We sell household fans through supermarkets and online, and our range lacks a pedestal fan for living rooms and bedrooms. We need a floor-standing fan with a wire guard and a swinging head, at a price where every part has to earn its place.

1. Size: the 16 inch class, which the trade takes as blades 375 to 400 mm across. No wider than 500 mm.
2. Height: adjustable by at least 150 mm, to any height in that range, without tools. Never taller than 1.5 m.
3. Tilt: from at least 10° down to at least 20° up, set by hand, staying where it is left.
4. Sweep: at least 70° from side to side, out and back in 8 to 15 s at top speed. The user can switch it on and off. Holding the head still must break nothing.
5. Controls: off and three speeds, plus a timer for up to 60 minutes and a continuous setting.
6. Supply: 220 V, 50 Hz, at most 70 W, from a two-pin GB 1002 outlet without earth.
7. Safety: a 12 mm test finger must not reach the blades from any side.
8. Stability: stays upright on a 10° slope at every height, tilt and sweep position.
9. Mass: at most 7.5 kg, so that one person can carry it between rooms.
10. Delivery: packed in parts. The buyer puts it together with nothing more than a household screwdriver, and can open the guard the same way to clean the blades.
11. Use: dry rooms indoors.
12. Volume: 300,000 a year. This is a cheap product, and cost comes before refinement.

---

## What the fan has to bear

The whole fan comes to about 7.0 kg. Column and head make up about 42 N of that (an estimate), and all of it rides on the height adjustment.

A sideways push cannot load the pole beyond the point where the fan tips: 69 N × 0.19 m = 13 Nm. If all of this reached the weakest pole section, the cross-drilled inner tube (about 195 mm³), the stress would be 67 MPa, or 200 MPa at the hole's edge with a notch factor of 3. Mild steel yields at 235 MPa, so thin tube will do.

The head's overhang puts about 2.1 Nm on the tilt joint when level, and about 3 Nm at 12° down, with a stop close behind (estimates).

## Keeping a tall fan on its feet

At full height the 4.3 kg of column and head sits about 1 m up. The centre of the whole fan is then near 4.3 × 1.0 / 7.0 = 0.61 m.

A hollow plastic base alone would raise this to 4.3 / 5.1 = 0.84 m and cut the safe lean by 27% or more, from an estimated 11° to 8° at best. That fails the slope. A 280 × 4 mm steel plate (1.9 kg) therefore goes under a 390 mm base. The pole stands on the plate, so the pole bolt clamps steel on steel and no plastic creeps.

## Choices at the three joints

| Need | Chosen | Weighed against | Why the other loses |
|---|---|---|---|
| Any height | Split sleeve squeezed by a collar nut | Spring button in a row of holes | Gives steps only, and the user must line up holes while holding 42 N |
| Tilt that stays | Sprung pawl on teeth | Friction alone | Even at the neck's full 20 mm radius it needs 2.1 / (2 × 0.2 × 0.02) = 260 N just to balance the head, with nothing in hand as the faces wear smooth |
| Sweep | Gears from the motor's own shaft | Second small motor | Another bought motor and its wiring, in a cheap product |

**Height.** A 25 mm tube slides in a 35 mm one, both with 0.8 mm walls. Half a turn of the collar nut lifts it 2 mm, and its 15° cone then gives the sleeve 0.5 mm of radial room. Travel is 178 mm, from the column meeting the nut to the guide plug meeting the collar seat.

A buffer spring (1.8 mm wire, 38 coils, about 0.125 N/mm) carries 2.5 N at the top and 25 N at the bottom. A stronger one would hold the head better, but would throw the inner tube harder if the collar were loosened with the column off.

**Tilt.** Teeth 12° apart give four positions, from 12° down to 24° up. The pawl spring, of 1.25 mm wire, presses with 10.1 N/mm × 8 mm = 81 N. In 1.1 mm wire it would give 46 N, and the joint would hold about 2.2 Nm, hardly more than the level head's 2.1 Nm. Steep tooth flanks bear the head's weight, and shallow ones let it lift easily. Disc springs on the tilt bolt keep 151 N on the cheeks, whose friction helps the pawl. A lug in a window of the fork stops both ends.

## Slowing 1,250 rpm to a lazy swing

A worm and 50-tooth wheel, then a 14-tooth pinion and 63-tooth gear, give 50 × 63 / 14 = 225. One sweep out and back takes 225 / 1,250 min = 10.8 s. An 11 mm crank drives a 17 mm arm through a link, so the head swings about asin(11/17) = 40° each way.

The switch and the overload protection are one device. Two sprung balls lock a pin to the worm wheel. Lifting the pin by 6 mm draws them out of their notches. If the head is held, they slip at about 0.19 Nm (an estimate). At mid-sweep that is 0.19 × 63/14 / 0.011 = 78 N in the link, or 1.3 Nm on the head: 6 N at the guard's edge.

## Fingers, blades and wires

The ribs are of 2 mm wire. In 1.4 mm wire they would yield at an estimated 28 N at the top of the guard, and lifting even that lighter fan by its guard takes 63 N, which could open gaps for fingers or bend wires into the blades. The 2 mm wire bears about 28 × (2 / 1.4)³ = 82 N, against 69 N to lift the fan, and adds 0.6 kg.

The ribs are furthest apart at the rim, at 219 mm radius. A hundred spokes would leave gaps of 11.8 mm, too close to the 12 mm finger. With 120 the gap is 9.5 mm. Bending the spokes in pairs as hairpins halves the pieces to handle and leaves no wire ends at the centre.

The front half hangs on a hook while the buyer closes a plastic band round both rims with one screw.

The five blades do not overlap in front view, so the 380 mm impeller comes out of a plain two-part mould. A cross pin drives it, and a left-hand nut holds it.

## Pieces, materials and processes

At 300,000 a year, moulds and press tools pay for themselves, so almost nothing is machined.

| Pieces | Material | Process and what it asks |
|---|---|---|
| Base, collar nut and seat, guide plug, sweep knob, guard nut, blade nut, rim band | PP | Moulded; coarse 4 mm threads, nothing cut afterwards |
| Column shells | Flame-retardant ABS | Moulded; 2.4 mm walls, draft |
| Motor covers | Flame-retardant PP | Moulded; 2.4 mm walls, draft |
| Keys, dial, neck, badge | ABS | Moulded; thick places cored |
| Fork, hand and thumb knobs | Glass-filled nylon | Moulded; slides for the fork |
| Gearbox, lid, clutch pin | Nylon | Moulded; cross holes in line with slides |
| Worm wheel, output gear, crank, sleeve, pawl | Acetal | Moulded; short straight teeth |
| Impeller | SAN | Moulded; parting follows the blades |
| Feet | TPE | Moulded; stem larger than its hole |
| Tubes | Mild steel | Sawn, notched or drilled, coated or chromed, then beaded onto their plastic ends |
| Ribs, rings, hook | Mild steel wire | Bent, resistance welded, powder coated; soft wire for the ribs, whose hairpins are 0.8 mm wide inside |
| Weight, tube end, centre plates, link | Sheet and plate steel | Blanked |
| Swivel post | Cold-heading steel | Headed and rolled |
| Springs | Spring steel | Coiled |

Bought: the double-insulated 60 W motor with thermal fuse and worm shaft, capacitor, four-key interlocking switch, 60 minute clockwork timer, cord with plug, strain reliefs, crimp, cable clip, disc springs, balls and fasteners.

## From the line to the living room

1. Weld and coat the guards; screw on the badge.
2. Fit feet and weight to the base. Build the pole from the bottom up: spring, inner tube, seat, sleeve, nut.
3. Screw the fork to the rear shell; add pawl, neck and link.
4. Press the post into the motor. Add gearbox, wheel, clutch pin and lid, then set the head in the neck.
5. Lead both cables through the open rear shell, wire the controls, and close the column and covers.
6. The buyer joins base, pole and column with two knobs, then fits rear guard, impeller, front guard and band.

## Check against the brief

| Target | Verdict |
|---|---|
| Blades 375 to 400 mm; width up to 500 mm | Met: 380 mm; 449 mm over the band. While it sweeps, the head needs about 505 mm of room |
| 150 mm of height, up to 1.5 m | Met: 178 mm; about 1.34 m with the head tilted up. Grip of the collar to be tested |
| Tilt 10° down, 20° up | Range met: 12° and 24°, in four clicks. Staying where it is left missed: left between two, the head settles into one. Question to the client, to be answered before release: will four positions do, or must the tilt hold anywhere? The second needs a friction joint, which has to be worked out and which the model doesn't have. Holding to be tested: the stronger pawl spring adds (81 − 46) × 0.0225 = 0.8 Nm on the teeth's 45° flanks, which makes an estimated 3.0 Nm or more against 2.1 Nm when level; at 12° down about 3 Nm pulls, and the stop catches the head within a degree |
| Sweep 70°, 8 to 15 s | Met: about 81°, 10.8 s |
| Head held still | To be tested: slip torque, tooth life, and the link near the ends of the sweep, where it comes into line with the crank and its force rises above 78 N |
| Controls | Met: four keys for off and three speeds; 60 minute timer with a continuous setting |
| 220 V, 70 W, no earth | Met on rating: 60 W. Insulation to be tested |
| 12 mm finger | Met at rest: 9.5 mm. Ribs under a push to be tested |
| 10° slope | To be tested: about 11° estimated in the worst pose, at full height and 12° down. The fan's centre is then 0.64 m up, with the stand's share counted in, and 43 mm ahead of the pole; the line through two feet is 170 mm from it: atan((170 − 43) / 640) = 11° |
| 7.5 kg | Met: 7.0 kg, of which the ribs are 1.2 kg |
| Screwdriver only | Met: one screw, in the band |
| Dry rooms | Met; nothing is sealed against water |
| Cheap | Not costed: pieces, tools and assembly to be priced at 300,000 a year before release |

Weak spots. A push has to override the tilt, which is set by hand. The worm wheel's teeth stay open until their life is tested, and the ribs need a change. A safe release of the collar is missed: the first two points need a drag ring before release, which the model that follows doesn't have.

- **Dropped head.** If the collar is freed at the top and the column let go, it lands with up to 42 × 0.178 − 13.6 × 0.178 = 5 J, less friction. A drag ring must hold the column when the collar is free, with more than 42 − 2.5 = 39.5 N; raising it then takes over 79 N near the top, with a hand on the pole. The ring's place, material and squeeze have to be worked out and tried.
- **Collar loosened with the column off.** The spring can throw the inner tube up with about 2 J from the lowest setting. The tube stays captive but jumps. The pole is packed drawn out, and the leaflet warns of it. The ring's 39.5 N would also outdo the spring's 25 N, and so keep the tube down.
- **Tilt is a click, not a lock.** A firm push overrides it.
- **Straight worm wheel teeth** touch the worm on a short patch only. If they fail the life test, the wheel needs helical teeth.
- **Guard ribs** have little in hand: they yield at an estimated 82 N at the top of the guard, and lifting the fan by its guard takes 69 N. A jerk of a fifth of the weight can still bend them, so they need thicker wire, or the fan a handle that spares them; the model has neither yet. Lifting is then to be tested.

design.py (build123d, millimetres) builds the pieces and their assembly, and ends with product, the parts list, where each made piece names the folder of its shop programs. Its other words: bodies: what moves as one, the first standing still; joins: how the copies of a body hold; joints: a tree, each at 0 in the pose drawn; after: joints that move first; holds_by: the pair that keeps a setting, or hand, or load; stops: copies that meet at the end of a range; loops: pins that close a linkage; couples: gears, screws, belts and cables; followers: pushed along until they touch; springs: their two ends; cables: drawn only; order: each copy with the way it comes from, and how far; show: about six seconds of the product at work; comes_out: pulls right out; in_place: wound, tied or threaded where it sits; yearly: how many are made in a year; spec: the ratings, loads, sizes and flows of such a product. Part 1 of 3:

FILE: design.py
"""Pedestal fan, 16 inch: five blades, wire guard, three speeds, timer, geared sweep, tilt and telescopic pole."""
from functools import cache
from math import acos, atan2, cos, degrees, hypot, pi, radians, sin, sqrt, tan

from build123d import *


DRAFT = 0.6
WALL = 2.4
PILOT_S, PILOT_L = 2.3, 2.8  # for 2.9 and 3.5 mm thread-forming screws
PRESS, GRIP, CRUSH = 0.08, 5, 0.15  # a pressed seat: its interference, its length and the height of its crush ribs
THREAD_PITCH, THREAD_DEEP, THREAD_PLAY = 4, 1.5, 0.15  # the coarse moulded threads of collar and guard nut
M8_FLATS, M8_HEAD, M8_NUT, M8_HOLE, M8_WASHER, LOCK_WASHER = 13, 5.3, 6.8, 8.6, 1.6, 2
M8_LEAST = 12.73  # the least width across flats of ISO 4017 and ISO 4032, which the crush ribs of a pocket must still grip
HAND_D, THUMB_D, HAND_H, HAND_FLUTES = 44, 24, 7.4, 6  # the knobs of the two bolts that the buyer fits

# Base
BASE_R, BASE_TOP_R, BASE_DISC_R = 195, 184, 60
FOOT_H, BASE_BAND_Z, BASE_EDGE_Z, BASE_DISC_Z, BASE_TOP_Z = 3, 11, 26, 41, 45
BASE_WALL, BASE_RIBS = 2.6, 16
FEET, FOOT_R, FOOT_D, FOOT_STEM, FOOT_TIGHT = 8, 184, 16, 8, 0.5
WEIGHT_D, WEIGHT_T, WEIGHT_Z, WEIGHT_HOLE = 280, 4, 14, 4.5
WEIGHT_SCREWS = [(side * 80, way * 80) for side in (-1, 1) for way in (-1, 1)]

# Pole
OUTER_D, INNER_D, TUBE_WALL = 35, 25, 0.8
OUTER_Z, OUTER_L, INNER_Z, INNER_L = WEIGHT_Z + WEIGHT_T, 394, 300, 300
END_T, POLE_HOLE, WELD_NUT_HOLE = 2, 9, 10.5  # the last takes the pilot of a DIN 929 M8 weld nut
PLUG_BEAD, SEAT_BEAD, BEAD_DEEP, BEAD_R = 7, 4.5, 1, 1.6  # beads that crimp the tubes on plug and seat: from the tubes' ends, their depth and radius
TUBE_KEYS, TUBE_KEY_W, TUBE_KEY_L = 4, 6, 8  # notches in both ends of the outer tube
SEAT_IN, SEAT_UP, SEAT_BORE = 28, 28, 30.2
COLLAR_THREAD, COLLAR_DEEP, COLLAR_TAPER, SEAT_THREAD_AT, SEAT_TURNS = 38, 0.95, 0.9, 8, 4.5  # the nut strips off its core like a bottle cap
BUFFER_D, BUFFER_WIRE, BUFFER_COILS, BUFFER_FREE = 30, 1.8, 38, 380
PLUG_FLANGE = 4  # the guide plug's seat for the spring, and its stop at full height
COLLAR_Z, COLLAR_D, COLLAR_STEP, COLLAR_H = 404, 44, 47, 57
SLEEVE_D, SLEEVE_TIP, SLEEVE_H, SLEEVE_CONE = 32.6, 27.2, 18, 10
SEAT_Z = OUTER_Z + OUTER_L
SLEEVE_Z = SEAT_Z + SEAT_UP
BUFFER_Z, BUFFER_TOP = OUTER_Z + END_T, INNER_Z - PLUG_FLANGE

# Column; heights from the bottom of its socket
COLUMN_Z, COLUMN_W, COLUMN_DEEP, COLUMN_EDGE = 557, 75, 27, 12
SOCKET_D, SOCKET_TOP_D, SOCKET_H = 48, 52, 52
ROUND_AT, TAPER_AT, COLUMN_H, COLUMN_TOP_W = 75, 235, 309, 56
PANEL_R, PANEL_RISE, PANEL_W, SEAM_W, SEAM_DEEP = 43, 8, 50.4, 1, 0.6
DIAL_AT, DIAL_D, DIAL_Y, BEZEL_D, BEZEL_H = 191, 35, 27, 45, 0.5
TICKS = (-45, 0, 30, 60, 90, 120, 150, 180)  # continuous, off, then 10 to 60 minutes
KEYS_AT, KEY_PITCH, KEY_W, KEY_H, KEY_Y, KEY_STROKE = 115.5, 19, 34, 13, 26, 5
KEYS = [KEY_PITCH * (1.5 - k) for k in range(4)]
BRIM_D, BRIM_T = 38, 1.5  # brims behind the panel keep keys and dial in
CRADLES, SOCKET_BOLT_AT, SOCKET_PAD = (8, 36), 22, 27.5
UNIT_Y, EAR_T, PLUNGER_D, SPINDLE_D, SPINDLE_FLAT, STEM_Y = 13, 2.5, 5, 6, 1.5, 36
SWITCH_EARS, TIMER_EARS = [(0, -46), (0, 46)], [(20.5, 20.5), (-20.5, -20.5)]
SWITCH_TAGS, TIMER_TAGS = (34, 9.5, -9.5, -28.5), (-8, 8)  # live and three speeds; in and out
SHELL_SCREWS = [(side * x, y) for x, y in ((18.5, 22), (27, 146), (24, 268)) for side in (-1, 1)]
SPIGOT, WELL_FLOOR = 1.5, 4
FORK_SCREWS, CAP_AT, CAP_D, CAP_L = [(-14, 302), (14, 302)], (-20, 110), 5.5, 20  # in the rear shell
CORD_AT, HARNESS_AT, BUSH_HOLE, BUSH_FLATS, CORD_D = 80, 240, 11.1, 10, 6
HARNESS_LOOP = 78  # how far the motor's cable bows out behind the tilt bolt

# Tilt; heights from the tilt bolt
AXIS_Z, TILT_Z, TILT_STEP = 1010, 892, 12
TILT_DOWN, TILT_UP = TILT_STEP, 2 * TILT_STEP
NECK_W, NECK_R, NECK_DEEP, NECK_H = 40, 20, 32, 61
FORK_W, FORK_FLOOR, FORK_FOOT, FORK_FLANGE = 48, 24, 52, 3
LUG_T, LUG_W, LUG_L, BOLT_HOLE = 9, 12, 31, 6.4
RATCHET_R, RATCHET_H, RATCHET_FLANK = 22, 1, 2.5  # the teeth's root, their height, and the degrees that a steep flank takes
PAWL_X, PAWL_W, PAWL_T, PAWL_H, PAWL_NOSE, PAWL_SEAT = 9.7, 13, 11, 15, 2, 3.8
PAWL_SPRING_D, PAWL_WIRE, PAWL_SPRING_L, PAWL_SPRING_FREE = 8, 1.25, 19, 27
DISC_D, DISC_T, DISC_H = 12.5, 0.35, 0.46  # a disc spring under the tilt bolt, as squeezed
POST_D, POST_L, POST_COLLAR, POST_KNURL = 12, 35, 3, 13
GROOVE_AT, GROOVE_D, GROOVE_W = 27, 9.6, 3.8
POST_HEAD, POST_CLEAR, POST_BOSS = -9, 6.5, 17  # along the post's screw: its seat, where its thread begins to grip, its boss's end
POST_SCREW_R = (GROOVE_D + 3.5) / 2 + 0.1
PAWL_FLOOR, FORK_BACK = -RATCHET_R - PAWL_SEAT - PAWL_SPRING_L, NECK_R + 0.4
NECK_TOP = TILT_Z + NECK_H - AXIS_Z
FLANGE_AT, TUBE_TOP, CHEEK = TILT_Z - FORK_FOOT - COLUMN_Z, INNER_Z + INNER_L - COLUMN_Z, FORK_W / 2 + 0.25

# Motor and covers; y from the swivel post
MOTOR_D, MOTOR_FRONT, MOTOR_REAR, SHAFT_D = 78, -36, 28, 8
REGISTER_D, REGISTER_H = 12, 3  # the rear shield's spigot, which centres the gearbox
FRONT_SCREWS = [(side * 22, up * 22) for side in (-1, 1) for up in (-1, 1)]
REAR_SCREWS = [(0, 24), (-19, -27.5), (19, -27.5)]
COVER_R, COVER_CHIN, COVER_WALL, COVER_LIP = 62, 18, 2.4, 2
FRONT_ROWS = ((0, 0), (12, 0.4), (24, 0.9), (34, 1.6), (43, 3), (50, 6))  # depth, and how far the outline has drawn in
REAR_ROWS = ((0, 0), (15, 0.6), (30, 1.6), (45, 3.2), (60, 5.7), (74, 9.8), (87, 17), (96, 29))
FRONT_DEEP, REAR_DEEP = FRONT_ROWS[-1][0], REAR_ROWS[-1][0]
NECK_HOLE, KNOB_HOLE = 54, 13
NOTCH_X, NOTCH_Y, CLIP_REACH, CLIP_T = 20, 27, 11, 1.2  # the motor's cable enters left of the link's swing
BOSS_THREAD, BOSS_THREAD_AT, BOSS_TURNS, BOSS_H, BOSS_ROOT, BOSS_BORE = 30, 4, 3, 18, 2, 22.6
PIN_R, PIN_D, VENT_R = 40, 4, 42

# Sweep gear; heights from the motor's axis
MODULE, WHEEL_TEETH, PINION_TEETH, GEAR_TEETH, SHIFT, BACKLASH = 0.7, 50, 14, 63, 0.3, 0.08
GEARS_Y, WORM_TURNS = 56, 8
WHEEL_X = (SHAFT_D - 2 * MODULE + MODULE * WHEEL_TEETH) / 2
GEAR_X = WHEEL_X - MODULE * (PINION_TEETH + GEAR_TEETH) / 2
BOX_X, BOX_L, BOX_W, BOX_RIM, BOX_FLOOR, BOX_SLEEVE = 5, 76, 54, 7, -20, -44
LID_T, LID_SCREWS = 2, [(-34.5, 7.5), (37, 21), (37, -21)]
WHEEL_T, WHEEL_HUB, WHEEL_BACKLASH = 6, 10, 0.2
CLUTCH_D, CLUTCH_LIFT, CLUTCH_SHOULDER, CLUTCH_TOP, STEM_D, AXLE_D = 12, 6, 6.5, 24, 6.4, 4
PINION_Z, PINION_T, GEAR_Z, GEAR_T, JOURNAL_D, JOURNAL_FLATS = -18.5, 7, -15.5, 4, 10, 7
BALL_D, BALL_R, BALL_Z, NOTCH_D = 4, 5, 2.5, 4.6
SPRING_D, SPRING_WIRE, SPRING_L, SPRING_FREE = 3.6, 0.5, 7, 8.6
KNOB_D, KNOB_H = 20, 46
CRANK_Z, CRANK_R, END_FLOAT, CRANK_ANGLE = -50, 11, 0.4, 3 * 360 / GEAR_TEETH
ARM_R, LINK_L, LINK_T, PIVOT_D, PIVOT_H = 17, 55, 1.5, 6.5, 1.8
CRANK_PIN = Vector(GEAR_X, GEARS_Y) + Vector(CRANK_R, 0).rotate(Axis.Z, CRANK_ANGLE)
ARM_ANGLE = degrees(atan2(CRANK_PIN.Y, CRANK_PIN.X) - acos((CRANK_PIN.length**2 + ARM_R**2 - LINK_L**2) / (2 * CRANK_PIN.length * ARM_R)))
ANCHOR = Vector(ARM_R, 0).rotate(Axis.Z, ARM_ANGLE)
LINK_ANGLE = degrees(atan2(CRANK_PIN.Y - ANCHOR.Y, CRANK_PIN.X - ANCHOR.X))

# Impeller
BLADES, IMPELLER_R, BLADE_T, BLADE_RISE = 5, 190, 2.2, 32
HUB_R, HUB_H, HUB_Y, CROSS_PIN_AT, CROSS_PIN_D = 50, 45, -86, 9, 3
TRAILING, LEADING = ((49, -42), (107, -63), (190, -83)), ((49, -108), (126, -114.5), (190, -124))  # a blade's edges: radius, angle
HEEL_R, POINT_R = 38, 7
LEAD_ANGLE, LEAD_SKEW, TRAIL_ANGLE, TRAIL_SKEW = -104, -0.095, -29, -0.31  # degrees, and degrees a mm of radius
SPINNER_H, SPINNER_FLOOR, SHAFT_PITCH = 23, 3, 1.25
SHAFT_TIP = HUB_Y - HUB_H - 2 * SHAFT_D

# Guard
RIBS, RIB_D, RIB_END = 60, 2, 4  # hairpins a half, two spokes each
RIB_BEND, RIB_SPREAD = 1.4, 90 / RIBS
DOME_FROM, DOME_R, DOME_ANGLE, CORNER_R = 63, 600, 12, 40
RING_D, RIM_D, MIDDLE_R, OUTER_R, WELD_SINK = 2.5, 3, 156, 202, 0.25  # crossing wires sink into each other as they are welded
PLATE_D, PLATE_T = 120, 1
BADGE_R, BADGE_EDGE, BADGE_H, BADGE_SCREW_R = 61, 4, 16, 30
BAND_WALL, BAND_LIP, BAND_LIPS, BAND_GAP, BAND_LUG, BAND_GUSSET, BAND_TURN = 1.5, 2.6, 36, 10, 4, 28, -7
HOOK_W, HOOK_T, HOOK_LEG, HOOK_PLAY = 8, 0.8, 3.5, 0.2
RIB_START = RIB_BEND / tan(radians(RIB_SPREAD))
CORNER_AT = (DOME_FROM + (DOME_R - CORNER_R) * sin(radians(DOME_ANGLE)), DOME_R - (DOME_R - CORNER_R) * cos(radians(DOME_ANGLE)))
GUARD_R, GUARD_DEEP = CORNER_AT[0] + CORNER_R, CORNER_AT[1] + RIB_END
RIM_R, RIM_AT = GUARD_R + (RIB_D + RIM_D) / 2 - WELD_SINK, GUARD_DEEP - 1.3
MIDDLE_AT = DOME_R - sqrt((DOME_R - (RIB_D + RING_D) / 2 + WELD_SINK) ** 2 - (MIDDLE_R - DOME_FROM) ** 2)
OUTER_AT = CORNER_AT[1] - sqrt((CORNER_R - (RIB_D + RING_D) / 2 + WELD_SINK) ** 2 - (OUTER_R - CORNER_AT[0]) ** 2)
PLATE_AT = RIB_D / 2
REAR_GUARD_Y = -FRONT_DEEP - PLATE_T - PLATE_AT
BAND_Y = REAR_GUARD_Y - RIM_AT - RIM_D / 2
FRONT_GUARD_Y = 2 * BAND_Y - REAR_GUARD_Y
BAND_R = RIM_R + RIM_D / 2
BAND_SCREW_R = BAND_R + BAND_WALL + 3.3

SLOPE = tan(radians(DRAFT))
UP = (Align.CENTER, Align.CENTER, Align.MIN)
CUT = Mode.SUBTRACT


def turned(*profile):
    """A solid of revolution about Z through (radius, z) corners."""
    with BuildPart() as body:
        with BuildSketch(Plane.XZ):
            Polygon(*profile, align=None)
        revolve()
    return body.part


def rod(d, z0, z1):
    return Solid.make_cylinder(d / 2, abs(z1 - z0), Plane.XY.offset(min(z0, z1)))


def boss(d, root, tip):
    """A drafted boss or core pin, d across at its tip."""
    return turned((0, root), (d / 2 + SLOPE * abs(tip - root), root), (d / 2, tip), (0, tip))


def pilot(d, mouth, floor):
    """A cored hole for a thread-forming screw, d across where the screw grips."""
    return boss(d - 2 * SLOPE * (abs(floor - mouth) - 4), mouth, floor)


def rib(t, x0, x1, root, tip):
    """A drafted rib along X, t thick at its tip."""
    half = t / 2 + SLOPE * abs(tip - root)
    with BuildPart() as body:
        with BuildSketch(Plane.YZ.offset(x0)):
            Polygon((-half, root), (half, root), (t / 2, tip), (-t / 2, tip), align=None)
        extrude(amount=x1 - x0, dir=(1, 0, 0))
    return body.part


def polar(r, angle):
    return r * cos(radians(angle)), r * sin(radians(angle))


def hexagon(flats, z0, z1, hole=0, taper=0):
    with BuildPart() as part:
        with BuildSketch(Plane.XY.offset(z0)):
            RegularPolygon(flats / 2, 6, major_radius=False)
            if hole:
                Circle(hole / 2, mode=CUT)
        extrude(amount=z1 - z0, taper=taper)
    return part.part


def wound(section, turns, taper=0):
    """(radius, z) corners swept along a right-hand helix that starts on +Y."""
    with BuildPart() as body:
        with BuildSketch(Plane.XZ):
            Polygon(*section, align=None)
        sweep(path=Edge.make_helix(THREAD_PITCH, turns * THREAD_PITCH, section[0][0], (0, 0, section[0][1]), angle=-taper), is_frenet=True)
    return Rot(0, 0, 90) * body.part


def ridge(d, z, turns, inside=0, taper=0):
    """A moulded thread with flanks of 30 degrees, d over the screw's crest. inside: the depth of a nut's, whose crest is drafted."""
    crest, root, way = (d / 2 + THREAD_PLAY - inside, d / 2 + 0.7, 1) if inside else (d / 2, d / 2 - THREAD_DEEP - 0.5, -1)
    half = lambda r: THREAD_PITCH / 4 - THREAD_PLAY / 2 + way * (r - (d - THREAD_DEEP) / 2) * tan(radians(30))
    return wound([(r, z + side * half(r)) for r, side in ((root, -1), (crest + 0.15 * inside, -1), (crest, 1), (root, 1))], turns, taper)


def nut_start(screw_start, turn):
    """Where a nut's ridge starts, drawn up against the flank of that turn of its screw."""
    return screw_start + (turn - 0.5) * THREAD_PITCH + THREAD_PLAY - 0.01


def teeth(count, shift=0, gap_first=False, backlash=BACKLASH):
    """The outline of an involute spur gear, 20 degrees."""
    pitch, pressure = MODULE * count / 2, radians(20)
    base, tip, root = pitch * cos(pressure), pitch + MODULE * (1 + shift), pitch - MODULE * (1.25 - shift)
    thick = MODULE * (pi / 2 + 2 * shift * tan(pressure)) - backlash
    half = lambda r: degrees(thick / 2 / pitch + tan(pressure) - pressure - tan(acos(base / r)) + acos(base / r))
    low = max(base, root)
    edges = []
    for at in ((k + gap_first / 2) * 360 / count for k in range(count)):
        for side in (-1, 1):
            edges.append(Edge.make_three_point_arc(*(polar(r, at + side * half(r)) for r in (low, (low + tip) / 2, tip))))
            if root < low:
                edges.append(Edge.make_line(polar(root, at + side * half(low)), polar(low, at + side * half(low))))
        edges.append(Edge.make_line(polar(tip, at - half(tip)), polar(tip, at + half(tip))))
        edges.append(Edge.make_line(polar(root, at + half(low)), polar(root, at + 360 / count - half(low))))
    return Face(Wire(edges))


# ---- Base and pole


def base_body(inset=0):
    """The base's outer form, or the room under it."""
    socket = OUTER_D / 2 + 0.2
    return turned((0, FOOT_H), (BASE_R - inset, FOOT_H), (BASE_R - 0.15 - inset, BASE_BAND_Z - inset / 3), (BASE_TOP_R - inset / 2, BASE_EDGE_Z - inset),
                  (BASE_DISC_R + 2 - inset / 2, BASE_DISC_Z - 3 - inset), (BASE_DISC_R - inset / 2, BASE_DISC_Z - inset), (socket + 3, BASE_TOP_Z - inset),
                  (socket + 0.3 + inset, BASE_TOP_Z - inset), (socket + inset, OUTER_Z), (0, OUTER_Z))


def tube_keys(r0, r1, root, tip):
    """They fill the notches in an end of the outer tube."""
    return [Rot(0, 0, k * 360 / TUBE_KEYS) * rib(TUBE_KEY_W - 0.35, r0, r1, root, tip) for k in range(TUBE_KEYS)]


def make_base():
    """The pole passes through its socket and stands on the steel weight, so that the pole bolt clamps no plastic."""
    with BuildPart() as base:
        add(base_body())
        with BuildPart(mode=CUT):
            add(base_body(BASE_WALL))
            with PolarLocations(0, BASE_RIBS):
                add(rib(1.3, OUTER_D / 2, BASE_R, BASE_TOP_Z, OUTER_Z), mode=CUT)
            seat = WEIGHT_D / 2 + 1
            add(turned((seat, WEIGHT_Z), (seat + 1.3, WEIGHT_Z), (seat + 1.6, BASE_DISC_Z), (seat - 0.3, BASE_DISC_Z)), mode=CUT)  # ring round the weight
            with PolarLocations(FOOT_R, FEET):
                add(boss(FOOT_STEM + 3.6, BASE_DISC_Z, FOOT_H), mode=CUT)
            with Locations(*WEIGHT_SCREWS):
                add(boss(7.4, BASE_DISC_Z, OUTER_Z), mode=CUT)
        with BuildPart(mode=CUT):
            with PolarLocations(FOOT_R, FEET):
                add([rod(FOOT_STEM, FOOT_H, FOOT_H + 8), boss(FOOT_STEM - 0.6, FOOT_H + 8, BASE_EDGE_Z)])
            add(base_body(BASE_WALL), mode=Mode.INTERSECT)
        with Locations(*WEIGHT_SCREWS):
            add(pilot(PILOT_L, OUTER_Z, OUTER_Z + 11.5), mode=CUT)
        add(tube_keys(OUTER_D / 2 - TUBE_WALL + 0.15, OUTER_D / 2 + 1, OUTER_Z, OUTER_Z + TUBE_KEY_L - 0.5))
    return base.part


def make_foot():
    with BuildPart() as foot:
        add(turned((0, 0), (FOOT_D / 2 - 1, 0), (FOOT_D / 2, FOOT_H - 1), (FOOT_D / 2, FOOT_H), ((FOOT_STEM + FOOT_TIGHT) / 2, FOOT_H), ((FOOT_STEM + FOOT_TIGHT) / 2, FOOT_H + 5), (FOOT_STEM / 2 - 0.6, FOOT_H + 7), (0, FOOT_H + 7)))
        add(boss(3.6, FOOT_H + 7, FOOT_H), mode=CUT)
    return foot.part


def disc(d, hole, t):
    with BuildPart() as part:
        with BuildSketch():
            Circle(d / 2)
            Circle(hole / 2, mode=CUT)
        extrude(amount=t)
    return part.part


def make_weight():
    with BuildPart() as weight:
        add(disc(WEIGHT_D, POLE_HOLE, WEIGHT_T))
        with Locations(*WEIGHT_SCREWS):
            add(rod(WEIGHT_HOLE, 0, WEIGHT_T), mode=CUT)
    return weight.part

def make_hand_knob():
    """Pressed on the head of an M8 bolt, which itself bears on the work."""
    with BuildPart() as knob:
        add(boss(HAND_D, 0, HAND_H))
        with PolarLocations(HAND_D / 2 + 3, HAND_FLUTES, 30):
            add(boss(15, HAND_H, 0), mode=CUT)
        fillet([edge for edge in knob.edges() if edge.bounding_box().size.Z > WALL and edge.geom_type != GeomType.LINE], 3.5)
        with BuildPart(mode=CUT):
            Cone(HAND_D / 2 - 6.5, HAND_D / 2 - 6.7, HAND_H - WALL, align=UP)
            add(boss(M8_FLATS + 7, HAND_H, 0), mode=CUT)
            with PolarLocations(0, HAND_FLUTES):
                add(rib(1.5, 0, HAND_D / 2, HAND_H, 0), mode=CUT)
        with PolarLocations(HAND_D / 2 - 4, HAND_FLUTES):
            add(boss(3, 0, HAND_H - WALL), mode=CUT)
        add(hexagon(M8_FLATS - PRESS, 0, HAND_H - WALL), mode=CUT)
        add(hexagon_ribs(1, HAND_H - WALL))
    return knob.part


def make_thumb_knob():
    """Pressed on the socket bolt, and small, so that fingers cannot crush the inner tube with it."""
    with BuildPart() as knob:
        add(boss(THUMB_D, 0, HAND_H))
        with PolarLocations(THUMB_D / 2 + 2, HAND_FLUTES, 30):
            add(boss(8, HAND_H, 0), mode=CUT)
        fillet([edge for edge in knob.edges() if edge.bounding_box().size.Z > WALL and edge.geom_type != GeomType.LINE], 1.5)
        add(hexagon(M8_FLATS - PRESS, 0, HAND_H - WALL), mode=CUT)
        add(hexagon_ribs(1, HAND_H - WALL))
    return knob.part


def make_tube_end():
    return disc(OUTER_D - 2 * TUBE_WALL, WELD_NUT_HOLE, END_T)


def bead(d, z, wall=0):
    """The groove that a bead leaves round a tube or, with the tube's wall, in what it grips."""
    return Pos(0, 0, z) * hoop(d / 2 + BEAD_R - BEAD_DEEP, 2 * (BEAD_R + wall))

def pole_tube(d, length, bead_at=None):
    """Without a bead it is the tube as it goes into assembly."""
    with BuildPart() as tube:
        add(disc(d, d - 2 * TUBE_WALL, length))
        if bead_at:
            add(bead(d, bead_at, TUBE_WALL) & rod(d - TUBE_WALL, 0, length))
            add(bead(d, bead_at), mode=CUT)
    return tube.part


def make_outer_tube(bead_at=OUTER_L - SEAT_BEAD):
    with BuildPart() as tube:
        add(pole_tube(OUTER_D, OUTER_L, bead_at))
        with Locations((0, 0, 0), (0, 0, OUTER_L)), PolarLocations(OUTER_D / 2, TUBE_KEYS):
            Box(TUBE_KEY_W, TUBE_KEY_W, 2 * TUBE_KEY_L, mode=CUT)
    return tube.part


def make_inner_tube(bead_at=PLUG_BEAD):
    with BuildPart() as tube:
        add(pole_tube(INNER_D, INNER_L, bead_at))
        with Locations(Location((0, 0, COLUMN_Z + SOCKET_BOLT_AT - INNER_Z), (90, 0, 0))):
            Cylinder(M8_HOLE / 2, 2 * INNER_D, mode=CUT)
    return tube.part


def make_buffer_spring():
    """Bears part of the weight of column and head, and slows their fall when the collar is slackened."""
    return disc(BUFFER_D, BUFFER_D - 2 * BUFFER_WIRE, BUFFER_TOP - BUFFER_Z)


def make_guide_plug():
    """Its skirt holds the buffer spring, runs in the outer tube and meets the collar seat at full height."""
    spigot, skirt = (INNER_D + PRESS) / 2 - TUBE_WALL, OUTER_D / 2 - TUBE_WALL - 0.2
    with BuildPart() as plug:
        add(turned((spigot - 3.2, -PLUG_FLANGE), (skirt - 1.35, -PLUG_FLANGE), (skirt - 1.25, -10), (skirt, -10), (skirt, -0.4), (spigot, 0), (spigot, 16), (spigot - 0.5, 18), (spigot - 3.5, 18)))
        add(bead(INNER_D, PLUG_BEAD, TUBE_WALL), mode=CUT)
    return plug.part


def make_collar_seat():
    """Its keys carry the torque of the collar nut. The bead in its groove carries the base when the fan is lifted, and the blow if the inner tube springs up."""
    spigot, bore, crest = (OUTER_D + PRESS) / 2 - TUBE_WALL, INNER_D / 2 + 0.15, COLLAR_THREAD / 2
    with BuildPart() as seat:
        add(turned((bore + 1.1, -SEAT_IN), (spigot - 0.8, -SEAT_IN), (spigot, 2 - SEAT_IN), (spigot, 0), (crest, 0.1), (crest, 1.6), (crest - THREAD_DEEP, 2), (crest - THREAD_DEEP, SEAT_UP),
                   (SEAT_BORE / 2, SEAT_UP), (SEAT_BORE / 2 - 0.3, 3), (bore, 0)))
        add(ridge(COLLAR_THREAD, SEAT_THREAD_AT, SEAT_TURNS, taper=COLLAR_TAPER))
        add(bead(OUTER_D, -SEAT_BEAD, TUBE_WALL), mode=CUT)
        add(tube_keys(spigot - 1 - BEAD_DEEP, OUTER_D / 2 - 0.1, 0, 0.3 - TUBE_KEY_L))
    return seat.part


def make_split_sleeve():
    with BuildPart() as sleeve:
        grip = INNER_D / 2 - 0.03
        add(turned((grip + 0.2, 0), (SLEEVE_D / 2 + 0.1, 0), (SLEEVE_D / 2, SLEEVE_H - SLEEVE_CONE), (SLEEVE_TIP / 2, SLEEVE_H), (grip, SLEEVE_H), (grip, SLEEVE_H - 7.5)))
        add(rib(3, 0, SLEEVE_D, SLEEVE_H, 0), mode=CUT)
    return sleeve.part


def make_collar_nut():
    """Its cone squeezes the split sleeve on the inner tube."""
    start = SEAT_Z + SEAT_THREAD_AT - COLLAR_Z
    bore = lambda z: COLLAR_THREAD / 2 + THREAD_PLAY + (start - z) * tan(radians(COLLAR_TAPER))
    tip, cone = SLEEVE_Z + SLEEVE_H - COLLAR_Z, SLEEVE_Z + SLEEVE_H - SLEEVE_CONE - COLLAR_Z
    with BuildPart() as nut:
        add(turned((bore(0), 0), (COLLAR_D / 2 - 0.6, 0), (COLLAR_D / 2, COLLAR_STEP - 2), (COLLAR_D / 2 - 1.5, COLLAR_STEP), (18, COLLAR_STEP), (15, COLLAR_H),
                   (INNER_D / 2 + 0.3, COLLAR_H), (SLEEVE_TIP / 2, tip), (SLEEVE_D / 2, cone), (bore(cone), cone)))
        add(ridge(COLLAR_THREAD, nut_start(start, 1), SEAT_TURNS - 1, COLLAR_DEEP, COLLAR_TAPER))
    return nut.part


# ---- Column. The shells lie with Y up the column and Z out from their seam.


@cache
def shell_body(inset=0):
    """One half of the column with its socket, or the room in it."""
    half, top, deep = COLUMN_W / 2 - inset, COLUMN_H - inset, COLUMN_DEEP - inset
    with BuildPart() as body:
        with BuildSketch():
            with BuildLine():
                ThreePointArc((-half, ROUND_AT), (0, ROUND_AT - half), (half, ROUND_AT))
                for side in (-1, 1):
                    Line((side * half, ROUND_AT), (side * half, TAPER_AT))
                    TangentArc((side * half, TAPER_AT), (side * (COLUMN_TOP_W / 2 - inset), top), tangent=(0, 1))
                Line((inset - COLUMN_TOP_W / 2, top), (COLUMN_TOP_W / 2 - inset, top))
            make_face()
        extrude(amount=deep, taper=1)
        fillet(body.faces().sort_by(Axis.Z)[-1].edges().sort_by(Axis.Y)[:-1], COLUMN_EDGE - inset)
        with BuildSketch():
            Polygon((0, 0), (SOCKET_D / 2 - inset, 0), (SOCKET_TOP_D / 2 - inset, SOCKET_H), (0, SOCKET_H), align=None)
        revolve(axis=Axis((0, 0, 0), (0, -1, 0)), revolution_arc=180)
        split(bisect_by=Plane((0, inset, 0), z_dir=(0, 1, -SLOPE)))
    return body.part


@cache
def panel_body(inset=0):
    """The crowned panel that carries dial and keys."""
    with BuildPart() as body:
        with BuildSketch(Plane.XY.offset(COLUMN_DEEP + PANEL_RISE - PANEL_R)):
            with Locations((0, (ROUND_AT + DIAL_AT) / 2)):
                SlotCenterToCenter(DIAL_AT - ROUND_AT, 2 * (PANEL_R - inset), rotation=90)
            split(bisect_by=Plane.YZ)
        revolve(axis=Axis((0, 0, COLUMN_DEEP + PANEL_RISE - PANEL_R), (0, -1, 0)), revolution_arc=180)
        split(bisect_by=Plane.XY.offset(COLUMN_DEEP - inset - 1))
    return body.part


def shell_openings():
    """The ways in for the inner tube and for the fork."""
    with BuildPart() as ways:
        with BuildSketch():
            with Locations((0, FLANGE_AT + 1)):
                Trapezoid(FORK_W + 1.6, COLUMN_H - FLANGE_AT, 90 - DRAFT, align=(Align.CENTER, Align.MIN))
        extrude(amount=NECK_R + 0.6, taper=DRAFT)
        with Locations(Rot(-90, 0, 0)):
            add(rod(INNER_D + 0.2, 0, TUBE_TOP))
    return ways.part


@cache
def shell():
    """What both shells have: cradles that slip over the tube, a wall that shuts off the wiring, a groove for the fork's flange."""
    with BuildPart() as part:
        add(shell_body())
        with BuildPart(mode=CUT):
            add(shell_body(WALL))
            with Locations(*[(0, y) for y in (*CRADLES, TUBE_TOP + 1, FLANGE_AT - 1, FLANGE_AT + FORK_FLANGE + 1)]):
                add(rib(1.5, -COLUMN_W, COLUMN_W, COLUMN_DEEP, 0), mode=CUT)
        add(shell_openings(), mode=CUT)
    return part.part


def make_front_shell():
    units = [(x, KEYS_AT + y) for x, y in SWITCH_EARS] + [(x, DIAL_AT + y) for x, y in TIMER_EARS]
    ceiling = COLUMN_DEEP - WALL
    with BuildPart() as front:
        add(shell())
        add(panel_body())
        add(panel_body(-BEZEL_H) & Pos(0, DIAL_AT) * rod(BEZEL_D, COLUMN_DEEP, COLUMN_DEEP + 2 * PANEL_RISE))  # the ring round the dial
        add(panel_body(WALL), mode=CUT)
        with BuildSketch(Plane.XY.offset(COLUMN_DEEP - SEAM_DEEP)):  # the seam round the panel
            with Locations((0, (ROUND_AT + DIAL_AT) / 2)):
                SlotCenterToCenter(DIAL_AT - ROUND_AT, PANEL_W + 2 * SEAM_W, rotation=90)
                SlotCenterToCenter(DIAL_AT - ROUND_AT, PANEL_W, rotation=90, mode=CUT)
        extrude(amount=WALL, mode=CUT)
        with BuildPart():
            with Locations(*SHELL_SCREWS):
                add(boss(7, COLUMN_DEEP, 0))
            with Locations(*units):
                add(boss(6, COLUMN_DEEP + PANEL_RISE, UNIT_Y))
            with Locations((0, SOCKET_BOLT_AT)):
                add(boss(M8_FLATS + 5.4, COLUMN_DEEP, INNER_D / 2 + 0.3))
            add(shell_body(WALL / 2) + panel_body(WALL / 2), mode=Mode.INTERSECT)
        for x, y in SHELL_SCREWS:
            with Locations((x, y)):
                add(rod(7, -SPIGOT, 0))
                add(pilot(PILOT_L, -SPIGOT, 13 if y < SOCKET_H else ceiling - 2), mode=CUT)
        for x, y in units:
            with Locations((x, y)):
                add(pilot(PILOT_S, UNIT_Y, ceiling if x else ceiling + PANEL_RISE - 1), mode=CUT)
        with Locations((0, SOCKET_BOLT_AT)):  # the socket bolt's nut, which it draws against the tube
            add([hexagon(M8_FLATS - PRESS, INNER_D / 2, INNER_D / 2 + M8_NUT), rod(M8_FLATS - 2.5, INNER_D / 2, SOCKET_D / 2 - 1.4)], mode=CUT)
            add(hexagon_ribs(INNER_D / 2 + 1, INNER_D / 2 + M8_NUT))
        with BuildSketch(Plane.XY.offset(ceiling)):
            with Locations((0, DIAL_AT)):
                Circle(DIAL_D / 2 + 0.5)
            with Locations(*[(0, KEYS_AT + y) for y in KEYS]):
                SlotOverall(KEY_W + 0.8, KEY_H + 0.8)
        extrude(amount=2 * PANEL_RISE, mode=CUT)
        with BuildPart(mode=CUT):  # the timer's ticks
            with Locations(*[Location((0, DIAL_AT, COLUMN_DEEP), (0, 0, -angle)) * Pos(0, BEZEL_D / 2 - 1.5) for angle in TICKS]):
                Box(1, 4, PANEL_RISE, align=UP)
            add(panel_body(0.1), mode=CUT)
    return front.part


def make_rear_shell():
    with BuildPart() as rear:
        add(shell())
        with BuildPart():
            with Locations(*SHELL_SCREWS):
                add(boss(10.6, COLUMN_DEEP, 0))
            with Locations(*FORK_SCREWS):
                add(boss(10.6, COLUMN_DEEP, FORK_BACK))
            with Locations(CAP_AT):
                add(boss(CAP_D + 3, COLUMN_DEEP, COLUMN_DEEP - WALL - 9))
            with Locations((0, SOCKET_BOLT_AT)):  # the saddle that the socket bolt clamps the tube on
                add(boss(M8_HOLE + 5.4, COLUMN_DEEP, INNER_D / 2 - 3))
            with Locations(Rot(-90, 0, 0)):
                add(rod(INNER_D, 0, TUBE_TOP), mode=CUT)
            add(shell_body(WALL / 2), mode=Mode.INTERSECT)
        with Locations(*SHELL_SCREWS):
            add([boss(7.2, COLUMN_DEEP, WELL_FLOOR), rod(7.3, 0, SPIGOT), rod(3.8, 0, WELL_FLOOR)], mode=CUT)
        with Locations(*FORK_SCREWS):
            add([boss(7.2, COLUMN_DEEP, FORK_BACK + WALL), rod(3.8, FORK_BACK, COLUMN_DEEP)], mode=CUT)
        with Locations(CAP_AT):
            add(rod(CAP_D - PRESS, 0, COLUMN_DEEP - WALL - 1), mode=CUT)
            add(crush_ribs(CAP_D, COLUMN_DEEP - WALL - GRIP, COLUMN_DEEP - WALL - 1, (90, 210, 330)))
        with Locations((0, SOCKET_BOLT_AT)):
            add(boss(M8_HOLE + 8, SOCKET_D / 2 - 1.2, SOCKET_PAD))
            add(boss(M8_HOLE, 0, SOCKET_PAD), mode=CUT)
        with BuildSketch(Plane.XY.offset(COLUMN_DEEP)):  # holes with two flats for the strain relief bushes
            with Locations((0, CORD_AT), (0, HARNESS_AT)):
                Circle(BUSH_HOLE / 2)
                Rectangle(BUSH_HOLE + 1, BUSH_FLATS, mode=Mode.INTERSECT)
        extrude(amount=-WALL, mode=CUT)
    return rear.part


def crush_ribs(d, z0, z1, angles):
    return [Pos(*polar(d / 2 + 0.4 - CRUSH, angle)) * rod(0.8, z0, z1) for angle in angles]


def hexagon_ribs(z0, z1):
    """Crush ribs on three flats of a pocket for an M8 head or nut."""
    return crush_ribs(M8_LEAST, z0, z1, (90, 210, 330))


def key_body(inset=0):
    crown = COLUMN_DEEP + PANEL_RISE + KEY_STROKE + 0.5 - KEY_Y
    with BuildPart() as body:
        with BuildSketch():
            SlotOverall(KEY_W - 2 * inset, KEY_H - 2 * inset)
        extrude(amount=crown + 1, taper=1)
        with Locations(Location((0, 0, crown - PANEL_R), (90, 0, 0))):
            Cylinder(PANEL_R - inset, KEY_W, rotation=(0, 0, -90), mode=Mode.INTERSECT)
    return body.part


def make_key():
    with BuildPart() as key:
        add(key_body())
        fillet(key.faces().sort_by(Axis.Z)[-1].edges(), 1.2)
        with BuildSketch():
            SlotOverall(BRIM_D, KEY_H + 3)
        extrude(amount=BRIM_T)
        with BuildPart(mode=CUT):
            add(key_body(1.5))
            add(boss(PLUNGER_D + 2.2, KEY_H + 2, STEM_Y - KEY_Y - GRIP), mode=CUT)
        add([rod(PLUNGER_D - PRESS, 0, STEM_Y - KEY_Y), rod(3.4, 0, KEY_H)], mode=CUT)
        add(crush_ribs(PLUNGER_D, STEM_Y - KEY_Y - GRIP + 1, STEM_Y - KEY_Y, (90, 210, 330)))
    return key.part


def dial_body(inset=0):
    with BuildPart() as body:
        Cone(DIAL_D / 2 - inset, DIAL_D / 2 - inset - 0.25, 9 - inset, align=UP)
        fillet(body.edges().sort_by(Axis.Z)[-1], 2.5 - inset)
        with BuildSketch(Plane.XY.offset(9 - inset)):
            SlotOverall(DIAL_D - 5.5 - 2 * inset, 12 - 2 * inset, rotation=90)
        extrude(amount=8, taper=6)
        fillet(body.faces().sort_by(Axis.Z)[-1].edges(), 2.5 - inset)
    return body.part


def spindle(z0, z1, tight=0):
    """The timer's 6 mm spindle with its flat."""
    with BuildPart() as part:
        add(rod(SPINDLE_D - tight, z0, z1))
        split(bisect_by=Plane.YZ.offset(SPINDLE_FLAT - tight / 2), keep=Keep.BOTTOM)
    return part.part


def make_dial():
    with BuildPart() as dial:
        add([dial_body(), turned((DIAL_D / 2 - 1.5, -1), (BRIM_D / 2, -1), (BRIM_D / 2 - 0.1, BRIM_T - 1), (DIAL_D / 2 - 1.8, BRIM_T - 1), (DIAL_D / 2 - 1.8, 0))])
        with BuildPart(mode=CUT):
            add(dial_body(1.8))
            add(boss(SPINDLE_D + 3, 16, STEM_Y - DIAL_Y - GRIP), mode=CUT)
        add([spindle(0, STEM_Y - DIAL_Y, PRESS), boss(2.8, STEM_Y - DIAL_Y, 15)], mode=CUT)
        add(crush_ribs(SPINDLE_D, STEM_Y - DIAL_Y - GRIP + 1, STEM_Y - DIAL_Y, (120, 180, 240)))
        with Locations((0, 9, 17)):
            Box(1, 6, 0.8, mode=CUT)  # pointer
    return dial.part


# ---- Tilt and swivel


def pawl_block(grow, top, bottom):
    """The pawl's body, or the well round it, narrowing downward."""
    with BuildPart() as block:
        with BuildSketch(Plane.XY.offset(top)):
            RectangleRounded(PAWL_W + 2 * grow, PAWL_T + 2 * grow, 1.5 + grow)
        extrude(amount=bottom - top, taper=DRAFT)
    return block.part


def fork_pilots():
    """Each screw's hole, and another above it that cores the boss."""
    return [Location((x, 0, COLUMN_Z + y + up - TILT_Z), (-90, 0, 0)) * pilot(PILOT_L + 0.2, FORK_BACK + 1, FORK_BACK - 8) for x, y in FORK_SCREWS for up in (0, 5)]


def make_fork():
    """The tilt bolt draws its cheeks lightly against the neck; its floor has the pawl's well, and a window whose ends stop the tilt."""
    ends = [LUG_L * sin(radians(a)) + LUG_T / 2 * cos(radians(a)) for a in (TILT_UP, TILT_DOWN)]
    with BuildPart() as fork:
        with BuildSketch(Plane.XY.offset(-FORK_FOOT)):
            RectangleRounded(FORK_W + 6, 2 * NECK_R + 6, 6)
        extrude(amount=FORK_FLANGE)
        with BuildSketch(Plane.XY.offset(-FORK_FLOOR)):
            Rectangle(2 * CHEEK, 2 * NECK_R + 0.5)
        extrude(amount=FORK_FLOOR + FORK_FLANGE - FORK_FOOT, taper=-DRAFT)
        with BuildSketch(Plane.YZ):
            with BuildLine():
                Polyline((NECK_R, 0), (NECK_R + 0.25, -FORK_FLOOR), (-NECK_R - 0.25, -FORK_FLOOR), (-NECK_R, 0))
                ThreePointArc((-NECK_R, 0), (0, NECK_R), (NECK_R, 0))
            make_face()
        extrude(amount=CHEEK, both=True)
        with Locations((0, 0, -FORK_FLOOR)):
            Box(NECK_W, FORK_W, FORK_W, align=UP, mode=CUT)
        with BuildSketch(Plane.XY.offset(-FORK_FOOT)):
            RectangleRounded(FORK_W - 5, 2 * NECK_R - 5, 2)
        extrude(amount=FORK_FOOT - FORK_FLOOR - 3.5, taper=DRAFT, mode=CUT)
        with Locations(*[Location((x, 0), (0, 0, 90)) for x, _ in FORK_SCREWS]):
            add(rib(7, FORK_BACK - 8.5, NECK_R - 1, -FORK_FLOOR - 1, COLUMN_Z + FORK_SCREWS[0][1] - TILT_Z - 3.7))
        add(fork_pilots(), mode=CUT)
        with Locations((PAWL_X, 0)):
            add(pawl_block(2.35, -FORK_FLOOR, PAWL_FLOOR - WALL))
            add(pawl_block(0.15, -FORK_FLOOR, PAWL_FLOOR), mode=CUT)
        with Locations((-LUG_W / 2, (ends[1] - ends[0]) / 2, -FORK_FLOOR)):
            Box(LUG_W + 1, sum(ends), 8, mode=CUT)
        Cylinder(BOLT_HOLE / 2, 2 * FORK_W, rotation=(0, 90, 0), mode=CUT)
    return fork.part


def make_pawl():
    """Its nose is steep in front, to bear the head's weight, and shallow behind, so that the head lifts easily."""
    with BuildPart() as pawl:
        with BuildSketch(Plane.YZ):
            Polygon((0, 0), (-1.3, -1.4), (0.3 - PAWL_T / 2, -PAWL_NOSE), (PAWL_T / 2 - 0.3, -PAWL_NOSE), align=None)
        extrude(amount=PAWL_W / 2 - 0.8, both=True)
        add(pawl_block(0, -PAWL_NOSE, -PAWL_H))
        add(boss(PAWL_SPRING_D + 0.3, -PAWL_H, -PAWL_SEAT), mode=CUT)
    return pawl.part


def make_pawl_spring():
    return disc(PAWL_SPRING_D, PAWL_SPRING_D - 2 * PAWL_WIRE, PAWL_SPRING_L)


def post_bore():
    """The greased seat of the swivel post, and a core beyond it."""
    foot = NECK_H - POST_L - 0.5
    return rod(POST_D + 0.2, foot, NECK_H) + boss(POST_D - 0.4, foot, NECK_R - 0.5)

def make_neck():
    """Z along the tilt bolt, Y up, X to the rear. Under one half is the tilt's ratchet, under the other the lug that stops it."""
    along_post, tip = Rot(-90, 0, 0), RATCHET_R + RATCHET_H
    clicks = range(-90 - TILT_DOWN, -89 + TILT_UP, TILT_STEP)
    first, last = clicks[0] - TILT_STEP / 2, clicks[-1] + TILT_STEP - RATCHET_FLANK
    with BuildPart() as neck:
        with BuildSketch():
            Circle(NECK_R)
            Rectangle(NECK_DEEP, NECK_H + 1, align=(Align.CENTER, Align.MIN))
        extrude(amount=NECK_W / 2, taper=1)
        with BuildPart(mode=CUT):  # cored to a middle web
            with BuildSketch(Plane.XY.offset(NECK_W / 2)):
                Rectangle(NECK_DEEP - 6, NECK_H - 3, align=(Align.CENTER, Align.MIN))
                Circle(NECK_R - 0.7, mode=CUT)
                Circle(NECK_R - 3)
            extrude(amount=1.5 - NECK_W / 2, taper=1)
            add(boss(BOLT_HOLE + 5.6, 0, NECK_W / 2), mode=CUT)
            with Locations(along_post):
                add(rod(POST_D + 5.4, NECK_R - 2, NECK_H), mode=CUT)
        add(boss(BOLT_HOLE - 0.2, NECK_W / 2, 0), mode=CUT)
        mirror(about=Plane.XY)
        split(bisect_by=Plane.XZ.offset(-NECK_H))
        with BuildSketch():
            Polygon(polar(NECK_R - 1, first), polar(tip, first), *[corner for a in clicks for corner in (polar(tip, a - RATCHET_FLANK), polar(RATCHET_R, a))],
                    polar(tip, last), polar(NECK_R - 1, last), polar(NECK_R - 1, (first + last) / 2), align=None)
        extrude(amount=NECK_W / 2, taper=DRAFT)
        with BuildSketch(Plane.XY.offset(NECK_W / 2)):
            Polygon(*[polar(NECK_R - 0.5, a) for a in clicks], polar(NECK_R - 6, clicks[-1]), polar(NECK_R - 6, clicks[0]), align=None)
        extrude(amount=1.5 - NECK_W / 2, taper=1, mode=CUT)
        with BuildSketch():
            with Locations((0, -NECK_R + 2)):
                Rectangle(LUG_T, LUG_L - NECK_R + 2, align=(Align.CENTER, Align.MAX))
        extrude(amount=-LUG_W, taper=DRAFT)
        with BuildSketch(Plane.XY.offset(-LUG_W)):
            with Locations((0, -NECK_R - 0.1)):
                Rectangle(LUG_T - 2 * WALL, LUG_L - NECK_R - WALL, align=(Align.CENTER, Align.MAX))
        extrude(amount=LUG_W - WALL, taper=1, mode=CUT)
        with Locations((ANCHOR.Y, NECK_H - 5, 0)):
            add(boss(5.8, 0, NECK_W / 2))
        with Locations((-POST_SCREW_R, NECK_H - GROOVE_AT, 0)):  # the screw whose shank lies across the post's groove, and grips beyond it
            add([boss(7.5, 0, end) for end in (POST_HEAD, POST_BOSS)])
            add([boss(3.55, POST_HEAD, POST_CLEAR), boss(PILOT_L - 0.1, POST_BOSS, POST_CLEAR)], mode=CUT)
        with Locations(along_post):
            add(post_bore(), mode=CUT)
        with Locations(Pos(ANCHOR.Y, NECK_H, ANCHOR.X) * along_post):
            add(rod(PIVOT_D, 0, PIVOT_H))
            with Locations((0, 0), (0, 6)):
                add(pilot(PILOT_S, PIVOT_H, -10), mode=CUT)
    return neck.part

POST_PROFILE = [(0, -POST_L), (POST_D / 2 - 0.6, -POST_L), (POST_D / 2, 0.6 - POST_L), (POST_D / 2, 0), (7.5, 0), (7.5, POST_COLLAR), (POST_D / 2, POST_COLLAR),
                (POST_D / 2, POST_COLLAR + POST_KNURL - 0.6), (POST_D / 2 - 0.6, POST_COLLAR + POST_KNURL), (0, POST_COLLAR + POST_KNURL)]


def make_swivel_post():
    with BuildPart() as post:
        add(turned(*POST_PROFILE))
        with Locations((0, 0, -GROOVE_AT - GROOVE_W / 2)):
            add(disc(2 * POST_D, GROOVE_D, GROOVE_W), mode=CUT)
    return post.part


# ---- Sweep gear


def box_plan(inset=0, ears=False):
    with BuildSketch() as plan:
        with Locations((BOX_X, 0)):
            SlotOverall(BOX_L - 2 * inset, BOX_W - 2 * inset)
        if ears:
            with Locations(*LID_SCREWS):
                Circle(3.9)
    return plan.sketch


def flange_t(z):
    return 2.8 - SLOPE * abs(z - BOX_RIM)


def flange_slab():
    """The drafted plate that the gearbox's flange is cut from."""
    face = MOTOR_REAR - GEARS_Y
    with BuildPart() as plate:
        with BuildSketch(Plane.YZ):
            Polygon((face, 32), (face, -36), *[(face + flange_t(z), z) for z in (-36, BOX_RIM, 32)], align=None)
        extrude(amount=30, both=True)
    return plate.part


def make_gearbox():
    face, rest = MOTOR_REAR - GEARS_Y, -WHEEL_HUB / 2 - 0.15
    with BuildPart() as box:
        with BuildSketch(Plane.XZ.offset(-face)):  # flange to the motor
            Polygon((-25, -33), (25, -33), (25, -20), (17, 0), (5, 29.5), (-5, 29.5), (-17, 0), (-25, -20), align=None)
            with Locations(*REAR_SCREWS):
                Circle(2.25, mode=CUT)
        extrude(amount=-2 * WALL)
        add(flange_slab(), mode=Mode.INTERSECT)
        extrude(Pos(0, 0, BOX_RIM) * box_plan(), BOX_FLOOR - WALL - BOX_RIM, taper=DRAFT)
        with Locations(*LID_SCREWS):
            add(boss(7.4, BOX_RIM, BOX_RIM - 14))
            add(pilot(PILOT_L, BOX_RIM, BOX_RIM - 12.5), mode=CUT)
        with Locations(Rot(-90, 0, 0)):  # for the rear cover's screw
            add(boss(7.4, BOX_W / 2 - 1, REAR_DEEP - COVER_WALL - GEARS_Y))
            add(pilot(PILOT_L, REAR_DEEP - COVER_WALL - GEARS_Y, BOX_W / 2 - 1), mode=CUT)
        with BuildPart(mode=CUT):
            extrude(Pos(0, 0, BOX_RIM) * box_plan(WALL), BOX_FLOOR - BOX_RIM, taper=DRAFT)
            with BuildPart(mode=CUT):  # the wheel's pedestal, open toward the output gear
                with Locations((WHEEL_X, 0)):
                    add(boss(CLUTCH_D + 4.6, BOX_FLOOR, rest))
                    add(boss(CLUTCH_D + 0.4, rest, PINION_Z), mode=CUT)
                with Locations((GEAR_X, 0)):
                    add(boss(MODULE * (GEAR_TEETH + 3), rest, BOX_FLOOR), mode=CUT)
            with Locations((WHEEL_X, 0)):
                add([rod(AXLE_D + 4, BOX_FLOOR, PINION_Z), boss(AXLE_D, BOX_FLOOR, rest + 2)], mode=CUT)
        with Locations((WHEEL_X, 0)):
            add(boss(AXLE_D, BOX_FLOOR - WALL, PINION_Z - 2), mode=CUT)
        with Locations((GEAR_X, 0)):
            add([boss(JOURNAL_D + 5, BOX_FLOOR, GEAR_Z), boss(JOURNAL_D + 4.4, BOX_FLOOR, BOX_SLEEVE)])
            add(boss(JOURNAL_D + 0.3, GEAR_Z, BOX_SLEEVE), mode=CUT)
        with Locations(Rot(90, 0, 0)):
            add(rod(REGISTER_D + 0.1, 10, -face), mode=CUT)
    return box.part


def make_gearbox_lid():
    """Its cone presses the balls out of the wheel's notches as the pin is lifted; past the cone's crest they hold it up. It keeps the grease in."""
    bore, mouth, stop = CLUTCH_D / 2 + 0.12, WHEEL_HUB / 2 + 0.3, CLUTCH_SHOULDER + CLUTCH_LIFT
    with BuildPart() as lid:
        extrude(Pos(0, 0, BOX_RIM) * box_plan(ears=True), LID_T)
        split(bisect_by=Plane.XZ.offset(GEARS_Y - MOTOR_REAR - flange_t(BOX_RIM) - 0.2), keep=Keep.BOTTOM)
        extrude(Pos(0, 0, BOX_RIM) * (box_plan(WALL + 0.15) - box_plan(WALL + 1.5)), -1.5)
        with Locations((WHEEL_X, 0)):
            add([rod(CLUTCH_D + 5, mouth, BOX_RIM), boss(CLUTCH_D + 4.6, BOX_RIM, stop + LID_T)])
            add(turned((0, mouth), (bore + 0.9, mouth), (bore, mouth + 2.5), (bore + 0.18, mouth + 2.9), (bore + 0.18, mouth + 3.6), (bore, stop), (STEM_D / 2 + 0.3, stop), (STEM_D / 2 + 0.3, stop + LID_T), (0, stop + LID_T)), mode=CUT)
        with Locations(*LID_SCREWS):
            add(rod(3.8, BOX_RIM, BOX_RIM + LID_T), mode=CUT)
    return lid.part


def make_worm_wheel():
    hub, rim = CLUTCH_D / 2 + 2.6, MODULE * WHEEL_TEETH / 2 - 3
    with BuildPart() as wheel:
        extrude(teeth(WHEEL_TEETH, gap_first=True, backlash=WHEEL_BACKLASH), WHEEL_T / 2, both=True)
        for side in (-1, 1):
            add(rod(2 * rim, side * WALL / 2, side * WHEEL_T), mode=CUT)
            add(boss(2 * hub, 0, side * WHEEL_HUB / 2))
        Cylinder(CLUTCH_D / 2 + 0.12, WHEEL_HUB, mode=CUT)
        with PolarLocations(BALL_R + (BALL_D - NOTCH_D) / 2, 6):  # notches, which the balls leave if the head is held
            add(rod(NOTCH_D, BALL_Z - BALL_D / 2 - 0.5, WHEEL_HUB), mode=CUT)
    return wheel.part


def make_clutch_pin():
    with BuildPart() as pin:
        extrude(Pos(0, 0, PINION_Z) * teeth(PINION_TEETH, SHIFT), PINION_T, dir=(0, 0, 1))
        add(turned((0, PINION_Z + PINION_T), (CLUTCH_D / 2 - 0.2, PINION_Z + PINION_T), (CLUTCH_D / 2, BALL_Z), (CLUTCH_D / 2 - 0.05, CLUTCH_SHOULDER), (0, CLUTCH_SHOULDER)))
        add(boss(STEM_D, CLUTCH_SHOULDER, CLUTCH_TOP))
        add([boss(AXLE_D + 0.25, PINION_Z, BALL_Z - 3.5), pilot(PILOT_S, CLUTCH_TOP, BALL_Z + 3.5)], mode=CUT)
        with Locations(Location((0, 0, BALL_Z), (0, 90, 0))):
            Cylinder(BALL_D / 2 + 0.08, CLUTCH_D, mode=CUT)
    return pin.part


def make_clutch_spring():
    return disc(SPRING_D, SPRING_D - 2 * SPRING_WIRE, SPRING_L)


def make_sweep_knob():
    stem, socket = KNOB_HOLE / 2 - 1, STEM_D / 2 + 0.1
    with BuildPart() as knob:
        add(turned((socket, -5), (stem - 0.5, -5), (stem, KNOB_H - 8), (KNOB_D / 2, KNOB_H - 3), (KNOB_D / 2, KNOB_H - 1), (KNOB_D / 2 - 1, KNOB_H), (KNOB_D / 2 - 3, KNOB_H),
                   (3.6, KNOB_H - 7), (3.1, 2), (1.6, 2), (1.6, 0), (socket, 0)))
    return knob.part


def flatted(d, flats, z0, z1):
    with BuildPart() as part:
        add(rod(d, z0, z1))
        Box(2 * d, flats, 200, mode=Mode.INTERSECT)
    return part.part


def make_output_gear():
    with BuildPart() as gear:
        extrude(Pos(0, 0, GEAR_Z) * teeth(GEAR_TEETH, -SHIFT, gap_first=True), GEAR_T, dir=(0, 0, 1))
        add(rod(MODULE * GEAR_TEETH - 7, GEAR_Z + WALL, GEAR_Z + GEAR_T), mode=CUT)
        add([boss(JOURNAL_D, GEAR_Z, BOX_SLEEVE - END_FLOAT), flatted(JOURNAL_D, JOURNAL_FLATS, CRANK_Z, BOX_SLEEVE)])
        add([boss(5, GEAR_Z + WALL, CRANK_Z + 11), pilot(PILOT_S, CRANK_Z, CRANK_Z + 11)], mode=CUT)
    return gear.part
